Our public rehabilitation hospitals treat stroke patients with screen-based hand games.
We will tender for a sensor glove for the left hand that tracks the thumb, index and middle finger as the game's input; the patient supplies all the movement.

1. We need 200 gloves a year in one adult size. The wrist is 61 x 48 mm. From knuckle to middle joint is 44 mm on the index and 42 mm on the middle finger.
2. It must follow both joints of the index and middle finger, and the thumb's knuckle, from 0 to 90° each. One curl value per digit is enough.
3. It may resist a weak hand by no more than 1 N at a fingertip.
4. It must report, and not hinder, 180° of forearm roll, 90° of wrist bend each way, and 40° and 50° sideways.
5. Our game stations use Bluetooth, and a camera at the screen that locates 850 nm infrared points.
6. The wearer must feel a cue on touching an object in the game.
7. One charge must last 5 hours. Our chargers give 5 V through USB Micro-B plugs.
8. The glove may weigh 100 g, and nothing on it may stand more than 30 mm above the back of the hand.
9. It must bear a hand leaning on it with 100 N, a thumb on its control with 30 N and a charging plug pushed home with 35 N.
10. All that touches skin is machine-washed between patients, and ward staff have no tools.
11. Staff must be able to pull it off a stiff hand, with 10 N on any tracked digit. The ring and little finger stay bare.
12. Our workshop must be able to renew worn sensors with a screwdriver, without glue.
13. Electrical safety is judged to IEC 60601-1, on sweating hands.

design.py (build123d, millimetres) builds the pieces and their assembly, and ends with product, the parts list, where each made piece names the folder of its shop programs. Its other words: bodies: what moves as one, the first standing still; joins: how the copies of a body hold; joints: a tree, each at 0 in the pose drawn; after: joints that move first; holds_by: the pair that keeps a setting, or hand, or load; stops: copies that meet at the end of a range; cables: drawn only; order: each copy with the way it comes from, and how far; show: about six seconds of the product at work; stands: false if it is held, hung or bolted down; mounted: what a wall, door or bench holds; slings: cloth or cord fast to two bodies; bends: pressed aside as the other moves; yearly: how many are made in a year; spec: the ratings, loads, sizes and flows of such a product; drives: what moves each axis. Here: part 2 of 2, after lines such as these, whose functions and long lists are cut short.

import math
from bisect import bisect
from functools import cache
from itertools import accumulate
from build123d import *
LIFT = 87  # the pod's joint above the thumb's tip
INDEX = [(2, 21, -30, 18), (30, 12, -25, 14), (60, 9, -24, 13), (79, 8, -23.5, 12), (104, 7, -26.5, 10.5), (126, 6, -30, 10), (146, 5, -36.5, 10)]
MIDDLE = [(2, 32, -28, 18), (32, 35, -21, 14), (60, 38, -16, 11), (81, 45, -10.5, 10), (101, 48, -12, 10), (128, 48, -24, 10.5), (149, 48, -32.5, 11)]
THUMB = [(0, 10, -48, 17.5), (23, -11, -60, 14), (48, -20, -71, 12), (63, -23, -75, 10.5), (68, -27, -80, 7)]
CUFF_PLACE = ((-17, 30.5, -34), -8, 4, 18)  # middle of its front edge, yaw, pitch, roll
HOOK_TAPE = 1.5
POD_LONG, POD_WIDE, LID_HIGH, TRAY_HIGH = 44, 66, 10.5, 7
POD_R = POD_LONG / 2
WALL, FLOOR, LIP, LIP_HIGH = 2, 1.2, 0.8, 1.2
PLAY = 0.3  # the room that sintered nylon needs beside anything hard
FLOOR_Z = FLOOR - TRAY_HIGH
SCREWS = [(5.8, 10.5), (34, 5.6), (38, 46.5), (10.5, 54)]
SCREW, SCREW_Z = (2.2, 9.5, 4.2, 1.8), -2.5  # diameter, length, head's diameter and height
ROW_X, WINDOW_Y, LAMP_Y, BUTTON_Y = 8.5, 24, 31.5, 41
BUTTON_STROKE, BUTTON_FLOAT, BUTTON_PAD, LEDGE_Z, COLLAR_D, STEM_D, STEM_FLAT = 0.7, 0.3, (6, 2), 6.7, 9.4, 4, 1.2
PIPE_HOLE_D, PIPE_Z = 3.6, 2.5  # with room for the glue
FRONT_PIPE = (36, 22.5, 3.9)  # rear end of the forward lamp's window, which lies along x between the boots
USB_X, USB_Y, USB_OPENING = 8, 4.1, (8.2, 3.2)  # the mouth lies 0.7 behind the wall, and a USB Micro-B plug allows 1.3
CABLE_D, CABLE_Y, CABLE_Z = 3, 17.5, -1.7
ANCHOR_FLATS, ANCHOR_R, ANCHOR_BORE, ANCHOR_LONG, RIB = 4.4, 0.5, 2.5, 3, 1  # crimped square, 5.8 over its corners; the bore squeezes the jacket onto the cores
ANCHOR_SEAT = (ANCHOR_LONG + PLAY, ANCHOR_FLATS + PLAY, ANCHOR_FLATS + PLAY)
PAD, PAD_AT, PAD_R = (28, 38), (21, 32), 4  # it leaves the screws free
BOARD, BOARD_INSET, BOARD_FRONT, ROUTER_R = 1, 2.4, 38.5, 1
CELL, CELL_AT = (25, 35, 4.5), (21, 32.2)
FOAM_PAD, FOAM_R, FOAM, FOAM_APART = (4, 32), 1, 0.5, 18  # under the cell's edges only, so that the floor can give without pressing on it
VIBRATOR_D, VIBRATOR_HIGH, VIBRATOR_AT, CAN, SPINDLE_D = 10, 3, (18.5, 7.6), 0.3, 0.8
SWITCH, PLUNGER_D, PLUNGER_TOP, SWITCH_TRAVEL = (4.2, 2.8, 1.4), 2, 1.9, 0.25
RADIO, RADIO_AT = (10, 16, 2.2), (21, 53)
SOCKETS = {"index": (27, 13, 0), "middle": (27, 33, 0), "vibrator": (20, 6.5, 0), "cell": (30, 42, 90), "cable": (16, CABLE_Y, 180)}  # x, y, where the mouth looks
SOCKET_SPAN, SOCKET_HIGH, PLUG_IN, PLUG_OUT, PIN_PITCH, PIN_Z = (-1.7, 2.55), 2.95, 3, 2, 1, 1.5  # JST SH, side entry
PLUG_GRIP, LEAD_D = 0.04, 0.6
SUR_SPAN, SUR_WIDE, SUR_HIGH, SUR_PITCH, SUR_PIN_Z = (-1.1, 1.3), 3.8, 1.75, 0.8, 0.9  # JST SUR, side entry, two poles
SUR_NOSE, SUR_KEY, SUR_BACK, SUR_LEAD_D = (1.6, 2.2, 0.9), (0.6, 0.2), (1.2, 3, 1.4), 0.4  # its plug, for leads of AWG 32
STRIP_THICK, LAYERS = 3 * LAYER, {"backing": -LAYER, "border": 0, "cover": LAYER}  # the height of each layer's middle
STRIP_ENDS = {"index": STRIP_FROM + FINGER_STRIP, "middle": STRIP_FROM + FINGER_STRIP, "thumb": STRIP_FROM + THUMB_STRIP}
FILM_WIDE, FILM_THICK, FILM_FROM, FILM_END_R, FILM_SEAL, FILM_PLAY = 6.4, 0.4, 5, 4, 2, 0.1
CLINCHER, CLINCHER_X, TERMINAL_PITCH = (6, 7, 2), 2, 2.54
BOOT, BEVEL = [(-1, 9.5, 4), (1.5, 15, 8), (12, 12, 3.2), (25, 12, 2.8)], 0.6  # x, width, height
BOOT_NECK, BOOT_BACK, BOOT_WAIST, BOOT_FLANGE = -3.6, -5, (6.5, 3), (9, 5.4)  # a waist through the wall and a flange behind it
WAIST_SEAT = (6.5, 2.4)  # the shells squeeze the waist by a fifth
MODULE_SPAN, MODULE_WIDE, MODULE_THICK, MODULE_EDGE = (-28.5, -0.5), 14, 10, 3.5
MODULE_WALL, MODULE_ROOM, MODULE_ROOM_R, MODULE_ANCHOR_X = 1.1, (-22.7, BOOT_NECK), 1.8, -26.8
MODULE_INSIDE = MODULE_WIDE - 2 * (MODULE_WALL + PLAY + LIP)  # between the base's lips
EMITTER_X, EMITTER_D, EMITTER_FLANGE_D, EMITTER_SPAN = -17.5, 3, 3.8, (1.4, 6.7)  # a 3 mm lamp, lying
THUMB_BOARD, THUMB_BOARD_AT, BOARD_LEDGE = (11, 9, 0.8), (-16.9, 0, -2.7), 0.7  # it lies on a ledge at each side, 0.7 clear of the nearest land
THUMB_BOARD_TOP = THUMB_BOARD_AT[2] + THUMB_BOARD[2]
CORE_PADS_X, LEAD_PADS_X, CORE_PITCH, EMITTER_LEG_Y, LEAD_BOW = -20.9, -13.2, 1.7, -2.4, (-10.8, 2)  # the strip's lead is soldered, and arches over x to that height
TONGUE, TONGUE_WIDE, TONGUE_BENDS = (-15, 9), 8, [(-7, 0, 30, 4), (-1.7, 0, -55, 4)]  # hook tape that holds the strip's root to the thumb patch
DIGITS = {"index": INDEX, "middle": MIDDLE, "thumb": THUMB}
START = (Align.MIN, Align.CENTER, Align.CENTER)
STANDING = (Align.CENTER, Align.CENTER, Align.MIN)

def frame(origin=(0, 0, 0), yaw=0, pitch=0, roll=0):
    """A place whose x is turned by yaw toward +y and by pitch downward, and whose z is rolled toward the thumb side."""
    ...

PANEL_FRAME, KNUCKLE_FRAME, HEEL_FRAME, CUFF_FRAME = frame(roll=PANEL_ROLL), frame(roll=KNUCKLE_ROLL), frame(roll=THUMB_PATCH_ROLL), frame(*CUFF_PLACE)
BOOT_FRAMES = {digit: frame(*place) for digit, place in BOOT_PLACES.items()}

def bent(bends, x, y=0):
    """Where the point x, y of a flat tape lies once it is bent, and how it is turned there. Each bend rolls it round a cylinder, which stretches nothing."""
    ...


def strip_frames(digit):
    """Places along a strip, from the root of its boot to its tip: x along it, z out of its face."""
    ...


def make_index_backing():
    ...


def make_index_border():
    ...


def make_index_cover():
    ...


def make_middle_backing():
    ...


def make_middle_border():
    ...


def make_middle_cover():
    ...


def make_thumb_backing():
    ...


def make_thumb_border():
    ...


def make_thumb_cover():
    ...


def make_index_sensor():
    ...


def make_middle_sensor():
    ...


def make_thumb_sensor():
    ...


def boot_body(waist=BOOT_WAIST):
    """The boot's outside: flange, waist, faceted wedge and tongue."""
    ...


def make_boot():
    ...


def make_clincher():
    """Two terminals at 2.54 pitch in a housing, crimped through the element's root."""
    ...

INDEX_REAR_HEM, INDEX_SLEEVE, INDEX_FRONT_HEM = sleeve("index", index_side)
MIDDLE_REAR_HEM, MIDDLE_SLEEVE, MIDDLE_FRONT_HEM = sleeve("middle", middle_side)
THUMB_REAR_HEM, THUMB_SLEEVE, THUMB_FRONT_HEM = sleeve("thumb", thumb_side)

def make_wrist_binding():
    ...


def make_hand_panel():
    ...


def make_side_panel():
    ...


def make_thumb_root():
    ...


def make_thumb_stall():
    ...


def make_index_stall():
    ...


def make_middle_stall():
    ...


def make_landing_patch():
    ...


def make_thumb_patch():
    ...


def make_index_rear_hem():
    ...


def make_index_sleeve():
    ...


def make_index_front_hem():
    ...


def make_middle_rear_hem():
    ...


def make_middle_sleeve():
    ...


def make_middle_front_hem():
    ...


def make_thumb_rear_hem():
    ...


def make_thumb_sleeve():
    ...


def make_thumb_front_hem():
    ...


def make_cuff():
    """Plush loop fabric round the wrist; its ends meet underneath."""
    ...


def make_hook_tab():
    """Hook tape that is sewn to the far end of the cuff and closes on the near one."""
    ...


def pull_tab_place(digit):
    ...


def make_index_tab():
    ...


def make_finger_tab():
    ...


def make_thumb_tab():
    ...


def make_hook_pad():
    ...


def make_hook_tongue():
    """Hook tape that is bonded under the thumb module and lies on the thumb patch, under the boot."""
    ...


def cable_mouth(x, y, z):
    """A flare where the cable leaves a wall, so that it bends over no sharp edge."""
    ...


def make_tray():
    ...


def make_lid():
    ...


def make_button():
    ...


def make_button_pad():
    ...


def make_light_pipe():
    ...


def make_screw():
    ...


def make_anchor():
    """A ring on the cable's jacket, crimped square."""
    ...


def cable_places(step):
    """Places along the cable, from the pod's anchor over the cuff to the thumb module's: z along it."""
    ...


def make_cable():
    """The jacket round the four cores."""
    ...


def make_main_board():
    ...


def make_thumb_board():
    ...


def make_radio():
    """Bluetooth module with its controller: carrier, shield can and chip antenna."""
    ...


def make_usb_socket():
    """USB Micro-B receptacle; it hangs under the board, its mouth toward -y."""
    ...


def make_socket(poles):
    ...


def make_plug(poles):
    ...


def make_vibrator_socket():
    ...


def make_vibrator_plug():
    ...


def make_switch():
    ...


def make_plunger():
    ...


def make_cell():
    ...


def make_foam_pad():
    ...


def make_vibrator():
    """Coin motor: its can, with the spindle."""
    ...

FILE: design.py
def make_vibrator_rotor():
    """The coin motor's lopsided rotor."""
    with BuildPart() as rotor:
        with BuildSketch(Plane.XY.offset(CAN + 0.05)):
            Circle(VIBRATOR_D / 2 - 2 * CAN)
            Rectangle(VIBRATOR_D, VIBRATOR_D, align=(Align.MIN, Align.CENTER), mode=Mode.SUBTRACT)
            Circle(1.5 * SPINDLE_D)
            Circle(SPINDLE_D / 2 + 0.02, mode=Mode.SUBTRACT)
        extrude(amount=VIBRATOR_HIGH - 2 * CAN - 0.1)
    return rotor.part


def make_emitter():
    """Infrared lamp, 3 mm, looking toward +y; its leads are bent down to the board."""
    (back, front), leg, foot = EMITTER_SPAN, EMITTER_LEG_Y, THUMB_BOARD_TOP
    with BuildPart() as lamp:
        with Locations(Plane((0, back, 0), z_dir=(0, 1, 0))):
            Cylinder(EMITTER_D / 2, front - back, align=STANDING)
            fillet(lamp.edges().sort_by(Axis.Y)[-1], EMITTER_D / 2 - 0.1)
            Cylinder(EMITTER_FLANGE_D / 2, 1, align=STANDING)
        with BuildSketch(*[Plane.YZ.offset(side * TERMINAL_PITCH / 2) for side in (-1, 1)]):
            Polygon((back, 0.2), (leg - 0.2, 0.2), (leg - 0.2, foot), (leg + 0.2, foot), (leg + 0.2, -0.2), (back, -0.2), align=None)
        extrude(amount=0.2, both=True)
    return lamp.part


# ================================================================ Thumb module
def module_body():
    back, front = MODULE_SPAN
    with BuildPart() as body:
        with Locations((back, 0, 0)):
            Box(front - back, MODULE_WIDE, MODULE_THICK, align=START)
        fillet(body.edges(), MODULE_EDGE)
    return body.part


def module_shell(side, inside):
    """One half of the thumb module: side 1 faces outward, -1 the wrist. The rims meet all round and are bonded; the epoxy also beds the lamp in its hole and the cable's ring in its seat, so that no sweat gets in."""
    back, (room_back, room_front) = MODULE_SPAN[0], MODULE_ROOM
    with BuildPart() as shell:
        add(module_body())
        split(bisect_by=Plane.XY, keep=Keep.TOP if side > 0 else Keep.BOTTOM)
        with BuildSketch(Plane.YZ.offset(room_back)):
            RectangleRounded(inside, MODULE_THICK - 2 * MODULE_WALL, MODULE_ROOM_R if side > 0 else BEVEL)
        extrude(amount=room_front - room_back, mode=Mode.SUBTRACT)
        with BuildSketch(Plane.YZ.offset(back)):
            Circle((CABLE_D + PLAY) / 2)
        extrude(amount=room_back - back, mode=Mode.SUBTRACT)
        with Locations((MODULE_ANCHOR_X, 0, 0)):
            Box(*ANCHOR_SEAT, align=START, mode=Mode.SUBTRACT)
        with Locations(Plane((EMITTER_X, 0, 0), z_dir=(0, 1, 0))):
            Cylinder((EMITTER_D + PLAY) / 2, MODULE_WIDE, align=STANDING, mode=Mode.SUBTRACT)
        add([boot_body(WAIST_SEAT), cable_mouth(back, 0, 0)], mode=Mode.SUBTRACT)
    return shell.part


def make_thumb_base():
    (room_back, room_front), floor = MODULE_ROOM, MODULE_WALL - MODULE_THICK / 2
    board_front = THUMB_BOARD_AT[0] + THUMB_BOARD[0] / 2 + PLAY
    with BuildPart() as lips:  # they stand in the cap, and cover the joint from inside
        with Locations(*[(room_back + PLAY, side * (MODULE_INSIDE + LIP) / 2, LIP_HIGH / 2) for side in (-1, 1)]):
            Box(room_front - room_back - 2 * PLAY, LIP, LIP_HIGH, align=START)
        chamfer(lips.edges().group_by(Axis.Z)[-1], 0.3)
        with Locations((EMITTER_X, MODULE_WIDE / 2, 0)):
            Box(EMITTER_D + PLAY, MODULE_WIDE, MODULE_THICK, mode=Mode.SUBTRACT)
    with BuildPart() as base:
        add([module_shell(-1, MODULE_INSIDE), lips.part])
        with BuildSketch(Plane.XY.offset(floor)):  # the board's ledges
            with Locations(*[(room_back, side * (THUMB_BOARD[1] / 2 - BOARD_LEDGE + RIB / 2)) for side in (-1, 1)]):
                Rectangle(board_front - room_back, RIB, align=(Align.MIN, Align.CENTER))
        extrude(amount=THUMB_BOARD_AT[2] - floor)
        with Locations((board_front, 0, floor)):  # and its stop
            Box(RIB, MODULE_INSIDE, THUMB_BOARD_TOP - floor, align=(Align.MIN, Align.CENTER, Align.MIN))
    return base.part


def make_thumb_cap():
    return module_shell(1, MODULE_WIDE - 2 * MODULE_WALL)


# ================================================================ Assembly
WORN = Pos(0, 0, LIFT)
MODULE = WORN * BOOT_FRAMES["thumb"].location
ON_BOOT = {digit: WORN * place.location for digit, place in BOOT_FRAMES.items()}
ON_BOARD = {name: WORN * Pos(x, y, BOARD) * Rot(0, 0, turn) for name, (x, y, turn) in SOCKETS.items()}
TWO_POLE = ("index", "middle")

if __name__ == "__main__":
    boot, clincher, pipe, screw, anchor, socket, plug = make_boot(), make_clincher(), make_light_pipe(), make_screw(), make_anchor(), make_socket(2), make_plug(2)
    panels, knuckles, cuff = WORN * PANEL_FRAME.location, WORN * KNUCKLE_FRAME.location, WORN * CUFF_FRAME.location
    strips = {digit: WORN * strip_frames(digit)[-1].location for digit in DIGITS}
    sleeves = {digit: WORN * cloth.plane.location for digit, cloth in zip(DIGITS, (INDEX_SLEEVE, MIDDLE_SLEEVE, THUMB_SLEEVE))}
    assembly = Compound(children=[
        cuff * make_cuff(),  # Cuff-1
        cuff * make_hook_tab(),  # Hook tab-1
        WORN * make_wrist_binding(),  # Wrist binding-1
        panels * make_hand_panel(),  # Hand panel-1
        panels * make_side_panel(),  # Side panel-1
        panels * make_thumb_root(),  # Thumb root-1
        panels * make_thumb_stall(),  # Thumb stall-1
        knuckles * make_index_stall(),  # Index stall-1
        knuckles * make_middle_stall(),  # Middle stall-1
        WORN * make_landing_patch(),  # Landing patch-1
        WORN * HEEL_FRAME.location * make_thumb_patch(),  # Thumb patch-1
        sleeves["index"] * make_index_rear_hem(),  # Index rear hem-1
        sleeves["index"] * make_index_sleeve(),  # Index sleeve-1
        sleeves["index"] * make_index_front_hem(),  # Index front hem-1
        sleeves["middle"] * make_middle_rear_hem(),  # Middle rear hem-1
        sleeves["middle"] * make_middle_sleeve(),  # Middle sleeve-1
        sleeves["middle"] * make_middle_front_hem(),  # Middle front hem-1
        sleeves["thumb"] * make_thumb_rear_hem(),  # Thumb rear hem-1
        sleeves["thumb"] * make_thumb_sleeve(),  # Thumb sleeve-1
        sleeves["thumb"] * make_thumb_front_hem(),  # Thumb front hem-1
        WORN * pull_tab_place("index") * make_index_tab(),  # Index tab-1
        WORN * pull_tab_place("middle") * make_finger_tab(),  # Finger tab-1
        WORN * pull_tab_place("thumb") * make_thumb_tab(),  # Thumb tab-1
        strips["index"] * make_index_backing(),  # Index backing-1
        strips["index"] * make_index_border(),  # Index border-1
        strips["index"] * make_index_sensor(),  # Index sensor-1
        strips["index"] * make_index_cover(),  # Index cover-1
        strips["middle"] * make_middle_backing(),  # Middle backing-1
        strips["middle"] * make_middle_border(),  # Middle border-1
        strips["middle"] * make_middle_sensor(),  # Middle sensor-1
        strips["middle"] * make_middle_cover(),  # Middle cover-1
        strips["thumb"] * make_thumb_backing(),  # Thumb backing-1
        strips["thumb"] * make_thumb_border(),  # Thumb border-1
        strips["thumb"] * make_thumb_sensor(),  # Thumb sensor-1
        strips["thumb"] * make_thumb_cover(),  # Thumb cover-1
        *[place * boot for place in ON_BOOT.values()],  # Boot
        *[place * clincher for place in ON_BOOT.values()],  # Clincher
        WORN * Pos(*PAD_AT, -TRAY_HIGH - HOOK_TAPE) * make_hook_pad(),  # Hook pad-1
        WORN * make_tray(),  # Tray-1
        WORN * make_lid(),  # Lid-1
        WORN * Pos(ROW_X, BUTTON_Y) * make_button(),  # Button-1
        WORN * Pos(ROW_X, BUTTON_Y, BOARD + PLUNGER_TOP) * make_button_pad(),  # Button pad-1
        WORN * Pos(ROW_X, LAMP_Y, PIPE_Z) * pipe,  # Lamp lens-1
        WORN * Pos(ROW_X, WINDOW_Y, PIPE_Z) * pipe,  # Dark window-1
        WORN * Pos(*FRONT_PIPE) * Rot(0, 90, 0) * pipe,  # Dark window-2
        *[WORN * Pos(x, y, SCREW_Z) * Rot(180, 0, 0) * screw for x, y in SCREWS],  # Screw
        *[WORN * Pos(CELL_AT[0] + side * FOAM_APART / 2, CELL_AT[1], FLOOR_Z) * make_foam_pad() for side in (-1, 1)],  # Foam pad
        WORN * Pos(*CELL_AT, FLOOR_Z + FOAM) * make_cell(),  # Cell-1
        WORN * Pos(*VIBRATOR_AT, FLOOR_Z) * make_vibrator(),  # Vibrator-1
        WORN * Pos(*VIBRATOR_AT, FLOOR_Z) * make_vibrator_rotor(),  # Vibrator rotor-1
        WORN * make_main_board(),  # Main board-1
        WORN * Pos(*RADIO_AT, BOARD) * make_radio(),  # Radio module-1
        WORN * Pos(USB_X, USB_Y) * make_usb_socket(),  # USB socket-1
        WORN * Pos(ROW_X, BUTTON_Y, BOARD) * make_switch(),  # Switch-1
        WORN * Pos(ROW_X, BUTTON_Y, BOARD) * make_plunger(),  # Switch plunger-1
        *[ON_BOARD[name] * socket for name in TWO_POLE],  # Two-pole socket
        *[ON_BOARD[name] * plug for name in TWO_POLE],  # Two-pole plug
        ON_BOARD["vibrator"] * make_vibrator_socket(),  # Vibrator socket-1
        ON_BOARD["vibrator"] * make_vibrator_plug(),  # Vibrator plug-1
        ON_BOARD["cell"] * make_socket(3),  # Cell socket-1
        ON_BOARD["cell"] * make_plug(3),  # Cell plug-1
        ON_BOARD["cable"] * make_socket(4),  # Cable socket-1
        ON_BOARD["cable"] * make_plug(4),  # Cable plug-1
        WORN * make_cable(),  # Cable-1
        WORN * Pos(WALL, CABLE_Y, CABLE_Z) * anchor,  # Cable anchor-1
        MODULE * Pos(MODULE_ANCHOR_X, 0, 0) * anchor,  # Cable anchor-2
        MODULE * make_thumb_base(),  # Thumb base-1
        MODULE * make_thumb_cap(),  # Thumb cap-1
        MODULE * Pos(0, 0, -(MODULE_THICK + HOOK_TAPE) / 2) * bent(TONGUE_BENDS, TONGUE[1]) * make_hook_tongue(),  # Hook tongue-1
        MODULE * Pos(THUMB_BOARD_AT) * make_thumb_board(),  # Thumb board-1
        MODULE * Pos(EMITTER_X, 0, 0) * make_emitter(),  # Thumb emitter-1
    ])


# ================================================================ Product
def at(place, *point):
    """A point of a place, in the product."""
    return [round(v, 2) for v in (place * Pos(point)).position]


def toward(place, *way):
    return [round(v, 3) for v in (place * Pos(way)).position - place.position]


def lead(finish, *ends, d=LEAD_D):
    """A lead on the hand through (place, point, way) in turn."""
    return {"d": d, "finish": finish, "through": [["hand", at(place, *point), toward(place, *way)] for place, point, way in ends]}


def pin(name, number, poles, way=1):
    """Where a lead leaves a plug."""
    return ON_BOARD[name], (SOCKET_SPAN[1] + PLUG_OUT, (number - (poles - 1) / 2) * PIN_PITCH, PIN_Z), (way, 0, 0)


def bend(name, on, moves, point, turn, limits, cloth):
    """One of the wearer's joints, with the cloth that stretches over it."""
    return {"name": name, "type": "hinge", "on": on, "moves": moves, "at": at(WORN, *point[:3]), "axis": toward(frame((0, 0, 0), *turn).location, 0, 1, 0), "range": limits, "flexes": cloth, "holds_by": "hand"}


def made(name, material, finish, **more):
    return {name: {"folder": name.lower().replace(" ", "_"), "material": material, "finish": finish, **more}}


def bought(name, what, finish, grams, **more):
    return {name: {"bought": what, "finish": finish, "grams": grams, **more}}


def put(copies, way=None, travel=20, **more):
    return {"put": copies if isinstance(copies, list) else [copies], **({"from": way, "travel": travel} if way else {}), **more}


KNIT, PLUSH, BLUE, PALE = "#1e1b19 fabric", "#1a1a20 fabric", "#5b97cf plastic", "#b9c6e4 plastic"
LEAD_COLOURS = ("red plastic", "white plastic", "yellow plastic", "black plastic")
UP, DOWN, AHEAD, BEHIND = [0, 0, 1], [0, 0, -1], [1, 0, 0], [-1, 0, 0]
TITLES = [digit.title() for digit in DIGITS]
KNITTED = ["Wrist binding", "Hand panel", "Side panel", "Thumb root", *[f"{digit} {part}" for digit in TITLES for part in ("stall", "rear hem", "sleeve", "front hem")]]
VIBRATOR_NAME, SWITCH_NAME = "coin vibration motor 10 x 3, 3 V 70 mA, 12000 rpm", "tact switch KMR2 4.2 x 2.8, 2 N, 0.25 travel, 32 V 50 mA"
STRIP_PARTS = (*LAYERS, "sensor")
# Every edge that two pieces of knit share is sewn, and the cuff only along its upper half, so that it opens; these are the seams that hold each piece
SEAMS = [("Hook tab", "Cuff"), ("Cuff", "Wrist binding"), ("Wrist binding", "Hand panel"), ("Wrist binding", "Side panel"), ("Side panel", "Hand panel"), ("Thumb root", "Hand panel"),
         ("Landing patch", "Hand panel"), ("Thumb patch", "Hand panel"), ("Thumb patch", "Thumb root"), ("Thumb rear hem", "Thumb root"), ("Thumb stall", "Thumb root"), ("Index stall", "Middle stall"),
         *[(tab, f"{digit} {part}") for tab, digit in (("Thumb tab", "Thumb"), ("Finger tab", "Middle"), ("Index tab", "Index")) for part in ("stall", "front hem")],
         *[(f"{digit} sleeve", f"{digit} {end} hem") for digit in TITLES for end in ("rear", "front")],
         *[(part, f"{digit} stall") for digit in TITLES for part in ("Hand panel", f"{digit} rear hem", f"{digit} sleeve", f"{digit} front hem")]]
PLUGGED = [*[(f"Two-pole socket-{k}", f"Two-pole plug-{k}") for k in (1, 2)], *[(f"{name} socket-1", f"{name} plug-1") for name in ("Vibrator", "Cell", "Cable")]]
ON_MAIN_BOARD = ["Radio module-1", *[socket for socket, _ in PLUGGED]]
POD_SCREWS, FOAM_PADS = [f"Screw-{k + 1}" for k in range(len(SCREWS))], ["Foam pad-1", "Foam pad-2"]
MODULE_UP = toward(MODULE, 0, 0, 1)
BUTTON_RANGE = [round(end - SWITCH_TRAVEL, 2) for end in (-BUTTON_FLOAT, BUTTON_STROKE)]  # on the plunger, once that is down

product = {
    "name": "Three-digit sensor glove for hand therapy, left",
    "yearly": 200,
    "pieces": {name: piece for entry in [
        *[made(name, "fabric", KNIT) for name in KNITTED],
        *[made(name, "fabric", PLUSH) for name in ("Cuff", "Hook tab", "Landing patch", "Thumb patch", "Hook pad", "Hook tongue", "Index tab", "Finger tab", "Thumb tab")],
        *[made(f"{digit} {name}", "silicone", PALE) for digit in TITLES for name in LAYERS], made("Boot", "silicone", PALE),
        *[made(name, "PA12", BLUE) for name in ("Lid", "Thumb base", "Thumb cap")],
        made("Tray", "PA12", "#9a917c plastic"), made("Button", "PA12", "#9d9fa4 plastic"), made("Button pad", "rubber NBR", "black rubber"), made("Foam pad", "foam", "dark grey foam"),
        made("Main board", "FR4", "green plastic"), made("Thumb board", "FR4", "green plastic"),
        *[bought(f"{digit.title()} sensor", f"resistive bend sensor 6.4 x {end - FILM_SEAL - FILM_FROM}, 25 kohm flat, 100 kohm at 90 deg", "#c4cbdc plastic", 0.3, material="PET", flexible=True)
          for digit, end in STRIP_ENDS.items()],
        bought("Clincher", "two-pole clincher 6 x 7 x 2, 2.54 pitch, gold, with a twin lead", "#2c55b0 plastic", 0.15),
        bought("Lamp lens", "light pipe 3.2 x 7, green", "#58d23c plastic", 0.07, material="PC"),
        bought("Dark window", "light pipe 3.2 x 7, infrared-passing", "#1c2740 plastic", 0.07, material="PC"),
        {"Screw": {"bought": f"TAPPING {SCREW[0]}x{SCREW[1]}", "finish": "stainless steel"}},
        bought("Cell", "lithium-polymer cell 452535, 3.7 V 400 mAh, with protection circuit and thermistor", "aluminium", 8),
        bought("Vibrator", VIBRATOR_NAME, "stainless steel", 0.5), bought("Vibrator rotor", VIBRATOR_NAME, "copper", 0.5),
        bought("Radio module", "Bluetooth module MDBT42Q-512K (nRF52832), 3.3 V", "tin", 0.6),
        bought("USB socket", "USB Micro-B receptacle Molex 105017, 5 V 1 A", "stainless steel", 0.3),
        bought("Switch", SWITCH_NAME, "stainless steel", 0.04), bought("Switch plunger", SWITCH_NAME, "black plastic", 0.01),
        *[bought(f"{name} {half}", f"JST SH {half}, {poles} poles, 1 A", finish, 0.02 * poles)
          for name, poles in (("Two-pole", 2), ("Cell", 3), ("Cable", 4)) for half, finish in (("socket", "#e4dcc4 plastic"), ("plug", "white plastic"))],
        bought("Vibrator socket", "JST SUR socket SM02B-SURS-TF, 2 poles, 0.5 A", "#e4dcc4 plastic", 0.02), bought("Vibrator plug", "JST SUR plug 02SUR-32S, 2 poles, 0.5 A", "white plastic", 0.01),
        bought("Cable", "cable, 4 x 0.08 mm2, PUR jacket 3 across, 30 V 1 A", "#17171a rubber", 2, flexible=True),
        bought("Cable anchor", "crimp ring for 3 mm cable, 3 long", "brass", 0.27),
        bought("Thumb emitter", "infrared LED 3 mm, 850 nm, 1.5 V 20 mA", "#14161f plastic", 0.1),
    ] for name, piece in entry.items()},
    "bodies": {
        "forearm": ["Hook tab-1"], "wrist": ["Cuff-1"],
        "hand": ["Hand panel-1", "Side panel-1", "Landing patch-1", "Thumb patch-1", "Hook pad-1", "Hook tongue-1", "Tray-1", "Lid-1", "Lamp lens-1", "Dark window-1", "Dark window-2", *POD_SCREWS, *FOAM_PADS,
                 "Cell-1", "Vibrator-1", "Main board-1", "Radio module-1", "USB socket-1", "Switch-1", *[copy for pair in PLUGGED for copy in pair], "Cable-1", "Cable anchor-1", "Cable anchor-2",
                 "Thumb base-1", "Thumb cap-1", "Thumb board-1", "Thumb emitter-1", *[f"{name}-{k}" for name in ("Boot", "Clincher") for k in (1, 2, 3)],
                 "Wrist binding-1", "Thumb root-1", *[f"{digit} {part}-1" for digit in TITLES for part in ("stall", "sleeve", *STRIP_PARTS)]],
        "index root": ["Index rear hem-1"], "index tip": ["Index front hem-1", "Index tab-1"],
        "middle root": ["Middle rear hem-1"], "middle tip": ["Middle front hem-1", "Finger tab-1"],
        "thumb root": ["Thumb rear hem-1"], "thumb tip": ["Thumb front hem-1", "Thumb tab-1"],
        "plunger": ["Switch plunger-1"], "button": ["Button-1", "Button pad-1"], "rotor": ["Vibrator rotor-1"],
    },
    # The pod's screws clamp the boots between the shells and shut in the cable's anchor, without glue, so that strips and cable can be changed.
    # The thumb module is bonded shut with epoxy, and is changed as one with its strip and its cable.
    "joins": [
        *[[f"{a}-1", f"{b}-1", "sew"] for a, b in SEAMS],
        *[join for k, digit in enumerate(TITLES, 1) for join in (
            [f"Clincher-{k}", f"{digit} sensor-1", "crimp"],
            *[[f"{digit} {skin}-1", f"{digit} border-1", "glue"] for skin in ("backing", "cover")],
            *[[f"Boot-{k}", insert, "overmould"] for insert in (f"Clincher-{k}", *[f"{digit} {part}-1" for part in STRIP_PARTS])])],
        # A strip slides under its hems, and its element lies free in the pocket; the thumb's stands on edge
        *[[f"{digit} {layer}-1", f"{digit} {part}-1", "rests"] for digit, layer in zip(TITLES, ("cover", "cover", "border")) for part in ("rear hem", "front hem", "sensor")],
        ["Boot-1", "Tray-1", "clamp"], ["Boot-2", "Tray-1", "clamp"],
        ["Hook pad-1", "Landing patch-1", "rests"],  # hook and loop, which holds some 30 N and peels off by hand; the hook tongue grips the thumb patch likewise, with 7 N
        ["Hook pad-1", "Tray-1", "glue"], *[[foam, other, "glue"] for foam in FOAM_PADS for other in ("Tray-1", "Cell-1")], ["Vibrator-1", "Tray-1", "glue"], ["Button pad-1", "Button-1", "glue"],
        ["Cable anchor-1", "Cable-1", "crimp"], ["Cable anchor-2", "Cable-1", "crimp"],
        ["Lamp lens-1", "Lid-1", "glue"], ["Dark window-1", "Lid-1", "glue"], ["Dark window-2", "Lid-1", "glue"],
        *[[copy, "Thumb base-1", "glue"] for copy in ("Thumb cap-1", "Thumb board-1", "Thumb emitter-1", "Cable anchor-2", "Hook tongue-1")],
        *[[copy, "Main board-1", "solder"] for copy in [*ON_MAIN_BOARD, "USB socket-1", "Switch-1"]], ["Thumb emitter-1", "Thumb board-1", "solder"],
        *[[plug, socket, "press"] for socket, plug in PLUGGED],  # friction latches, which unplug by hand
    ],
    "joints": [
        bend("wrist pitch", "forearm", "wrist", (-20, *CUFF_PLACE[0][1:]), CUFF_PLACE[1:], [-90, 90], "Cuff-1"),
        bend("wrist yaw", "wrist", "hand", (-14, *CUFF_PLACE[0][1:]), (0, 0, CUFF_PLACE[3] + 90), [-40, 50], "Wrist binding-1"),
        bend("index MCP", "hand", "index root", INDEX[2], (-3, 0, 15), [-5, 85], "Index stall-1"),
        bend("index PIP", "index root", "index tip", INDEX[4], (-3, 0, 15), [-5, 85], "Index stall-1"),
        bend("middle MCP", "hand", "middle root", MIDDLE[2], (8, 0, 10), [0, 90], "Middle stall-1"),
        bend("middle PIP", "middle root", "middle tip", MIDDLE[4], (8, 0, 10), [-28, 62], "Middle stall-1"),
        bend("thumb MCP", "hand", "thumb root", THUMB[1], (-20, 22, 94), [-10, 80], "Thumb stall-1"),
        bend("thumb IP", "thumb root", "thumb tip", THUMB[2], (-16, 18, 94), [-5, 85], "Thumb stall-1"),
        {"name": "switch", "type": "slide", "on": "hand", "moves": "plunger", "at": at(WORN, ROW_X, BUTTON_Y, BOARD + PLUNGER_TOP), "axis": DOWN, "range": [0, SWITCH_TRAVEL], "holds_by": ["Switch plunger-1", "Switch-1"]},
        {"name": "button", "type": "slide", "on": "plunger", "moves": "button", "at": at(WORN, ROW_X, BUTTON_Y, LEDGE_Z), "axis": DOWN, "after": {"switch": SWITCH_TRAVEL},
         "range": BUTTON_RANGE, "holds_by": ["Button pad-1", "Switch plunger-1"]},
        {"name": "vibrator", "type": "hinge", "on": "hand", "moves": "rotor", "at": at(WORN, *VIBRATOR_AT, FLOOR_Z + VIBRATOR_HIGH / 2), "axis": UP},
    ],
    "stops": [{"joint": "switch", "at": SWITCH_TRAVEL, "between": ["Switch plunger-1", "Switch-1"]},
              {"joint": "button", "at": BUTTON_RANGE[0], "between": ["Button pad-1", "Lid-1"]}, {"joint": "button", "at": BUTTON_RANGE[1], "between": ["Button-1", "Lid-1"]}],
    "bends": [["Cable-1", "Cuff-1"], ["Cuff-1", "Thumb base-1"], ["Cuff-1", "Thumb cap-1"],
              ["Button pad-1", "Switch plunger-1"], ["Button pad-1", "Switch-1"]],
    "drives": [{"joint": "vibrator", "by": ["Vibrator-1", "Vibrator rotor-1"], "rated": 0.00004, "peak": 0.0001, "speed": 72000, "brake": False}],
    # Cloth stretches over the joints. A strip doesn't: it is fast to its boot alone, and bends where its sleeve holds it, over both joints of a finger and mainly the
    # thumb's MCP; its boot bends over the knuckle with it. A finger's strip still reaches past the middle joint in a full fist.
    "slings": [
        ["Wrist binding-1", "wrist", "hand"],
        ["Thumb root-1", "hand", "thumb root"], *[[f"Boot-{k}", "hand", f"{digit} root"] for k, digit in enumerate(DIGITS, 1)],
        *[[f"{digit.title()} {part}-1", f"{digit} root", f"{digit} tip"] for digit in DIGITS for part in ("stall", "sleeve", *STRIP_PARTS)],
    ],
    # Rails: USB 5 V, 0.2 A, feeds the charger; the cell, 3.7 V, 0.2 A at most and 0.07 A on average, feeds the regulator and one of the pod's two infrared lamps at a time through a 0.5 A fuse;
    # 3.3 V, 0.17 A as the vibrator starts, feeds the rest.
    # Index and middle sensor: two leads each to J2 and J3, read over 47k dividers by AIN0 and AIN1. Thumb sensor: two leads to the thumb board, then two cores of the cable to J4 and AIN2.
    # Thumb lamp: the other two cores, ground and a feed that Q3 switches on its high side, so that the cable and the module are dead while the glove is off.
    # Vibrator: two leads to J5, the only JST SUR socket, switched by Q1, with a flyback diode. Cell: plus, minus and thermistor to BT1.
    # The button wakes and stops the controller; nothing else is driven, so there is no stop circuit.
    # The first four leads are the cores of the bought cable, whose piece is only its jacket
    "cables": [
        *[lead(LEAD_COLOURS[(0, 1, 3, 2)[k]], pin("cable", k, 4), *[(WORN * place.location, (x * LEAD_D / 2, y * LEAD_D / 2, 0), UP) for place in cable_places(0.05)],
               (MODULE, (CORE_PADS_X, (1.5 - k) * CORE_PITCH, THUMB_BOARD_TOP), (0.5, 0, -1))) for k, (x, y) in enumerate([(1, 1), (-1, 1), (-1, -1), (1, -1)])],
        *[lead(LEAD_COLOURS[k], pin(digit, k, 2), *[(ON_BOOT[digit], (x, (k - 0.5) * PIN_PITCH, 0), AHEAD) for x in (BOOT_BACK, CLINCHER_X)]) for digit in ("index", "middle") for k in range(2)],
        *[lead(LEAD_COLOURS[k], (MODULE, (LEAD_PADS_X, (0.5 - k) * CORE_PITCH, THUMB_BOARD_TOP), UP), (MODULE, (LEAD_BOW[0], (0.5 - k) * PIN_PITCH, LEAD_BOW[1]), AHEAD),
               *[(MODULE, (x, (0.5 - k) * PIN_PITCH, 0), AHEAD) for x in (BOOT_BACK, CLINCHER_X)]) for k in range(2)],
        *[lead(LEAD_COLOURS[3 * k], (ON_BOARD["vibrator"], (SUR_SPAN[1] + SUR_BACK[0], (k - 0.5) * SUR_PITCH, SUR_PIN_Z), AHEAD), (WORN, (27, SOCKETS["vibrator"][1] + k - 0.5, -1), DOWN),
                (WORN, (VIBRATOR_AT[0] + VIBRATOR_D / 2 - 0.1, VIBRATOR_AT[1] + k - 0.5, FLOOR_Z + VIBRATOR_HIGH / 2), BEHIND), d=SUR_LEAD_D) for k in range(2)],
        *[lead(LEAD_COLOURS[(0, 3, 2)[k]], pin("cell", k, 3), (WORN, (SOCKETS["cell"][0] + 1 - k, 52.8, 0.3), DOWN),
                (WORN, (SOCKETS["cell"][0] + 1 - k, CELL_AT[1] + CELL[1] / 2, FLOOR_Z + FOAM + CELL[2] - 1), (0, -1, 0))) for k in range(3)],
    ],
    "order": [
        put("Hand panel-1"), put("Side panel-1", toward(PANEL_FRAME.location, 0, 0, -1)), put("Landing patch-1", UP), put("Index stall-1", AHEAD), put("Middle stall-1", AHEAD),
        put("Thumb stall-1", toward(PANEL_FRAME.location, 0, -1, 0)), put("Thumb root-1", toward(PANEL_FRAME.location, -1, -1, 0)), put("Thumb patch-1", toward(HEEL_FRAME.location, 0, 0, 1)),
        *[put(f"{digit} {part}-1", toward(cloth.plane.location, 0, 0, 1)) for digit, cloth in zip(TITLES, (INDEX_SLEEVE, MIDDLE_SLEEVE, THUMB_SLEEVE)) for part in ("sleeve", "rear hem", "front hem")],
        put("Index tab-1", DOWN, 8), put("Finger tab-1", DOWN, 8), put("Thumb tab-1", UP, 8),
        put("Wrist binding-1", BEHIND), put("Cuff-1", toward(CUFF_FRAME.location, -1, 0, 0)), put("Hook tab-1", toward(CUFF_FRAME.location, 0, 0, -1)),
        *[{"group": f"{digit} strip", "steps": [put(f"{digit.title()} backing-1"), *[put(f"{digit.title()} {part}-1", toward(ON_BOOT[digit], 0, 0, 1)) for part in ("border", "sensor", "cover")],
                                                put(f"Clincher-{k}", toward(ON_BOOT[digit], -1, 0, 0)), put(f"Boot-{k}", toward(ON_BOOT[digit], 0, 0, 1))]} for k, digit in enumerate(DIGITS, 1)],
        {"group": "thumb circuit", "steps": [put("Thumb board-1"), put("Thumb emitter-1", MODULE_UP)]},
        {"group": "cable", "steps": [put("Cable-1"), put("Cable anchor-1", AHEAD, 6), put("Cable anchor-2", toward(MODULE, 1, 0, 0), 6)]},
        {"group": "thumb module", "steps": [put("Thumb base-1"), put("@thumb circuit", MODULE_UP), put("@cable", MODULE_UP), put("@thumb strip", MODULE_UP), put("Thumb cap-1", MODULE_UP),
                                            put("Hook tongue-1", toward(MODULE, 0, 0, -1))]},
        {"group": "main circuit", "steps": [put("Main board-1"), put(ON_MAIN_BOARD, UP), put(["Switch-1", "Switch plunger-1"], UP), put("USB socket-1", DOWN)]},
        {"group": "lid", "steps": [put("Lid-1"), put(["Lamp lens-1", "Dark window-1"], UP), put("Dark window-2", AHEAD), put("Button-1", UP), put("Button pad-1", DOWN)]},
        {"group": "pod", "steps": [
            put("Tray-1"), put(FOAM_PADS, UP), put("Cell-1", UP), put(["Vibrator-1", "Vibrator rotor-1"], UP), put("@main circuit", UP), put("@thumb module", UP, 12),
            *[put(f"@{f} strip", toward(ON_BOOT[f], 0, 0, 1)) for f in ("index", "middle")],
            put(["Two-pole plug-1", "Two-pole plug-2", "Vibrator plug-1"], AHEAD, 3.5), put("Cell plug-1", [0, 1, 0], 5), put("Cable plug-1", BEHIND, 5),
            put("@lid", UP), put(POD_SCREWS, DOWN), put("Hook pad-1", DOWN)]},
        put("@pod", [-1, 0, 0.25], 120),
    ],
    "show": [
        {"move": {"switch": SWITCH_TRAVEL}, "seconds": 0.3}, {"move": {"switch": 0}, "light": True, "seconds": 0.3},
        {"move": {"index MCP": 20, "index PIP": 55, "middle MCP": 22, "middle PIP": 40, "thumb MCP": 15, "thumb IP": 30}, "seconds": 1.5},
        {"move": {"vibrator": 3600}, "seconds": 0.5, "steady": True},
        {"move": {"index MCP": 0, "index PIP": 0, "middle MCP": 0, "middle PIP": -15, "thumb MCP": -8, "thumb IP": 0, "wrist pitch": -20}, "seconds": 1.4},
        {"move": {"wrist yaw": 12}, "seconds": 0.8},
        {"move": {"wrist pitch": 0, "wrist yaw": 0, "middle PIP": 0, "thumb MCP": 0}, "seconds": 1.2},
    ],
    "stands": False, "mounted": ["Hook tab-1"],  # it is worn, and the hand inside carries all of it
    "spec": {"grams": 83, "volts": 3.7, "watts": 0.26, "run_hours": 5,
             "loads": [{"on": "Lid-1", "newtons": 100, "way": DOWN, "at": at(WORN, POD_R, POD_WIDE / 2, LID_HIGH)}, {"on": "Button-1", "newtons": 30, "way": DOWN},
                       {"on": "USB socket-1", "newtons": 35, "way": [0, 1, 0]}]},
}
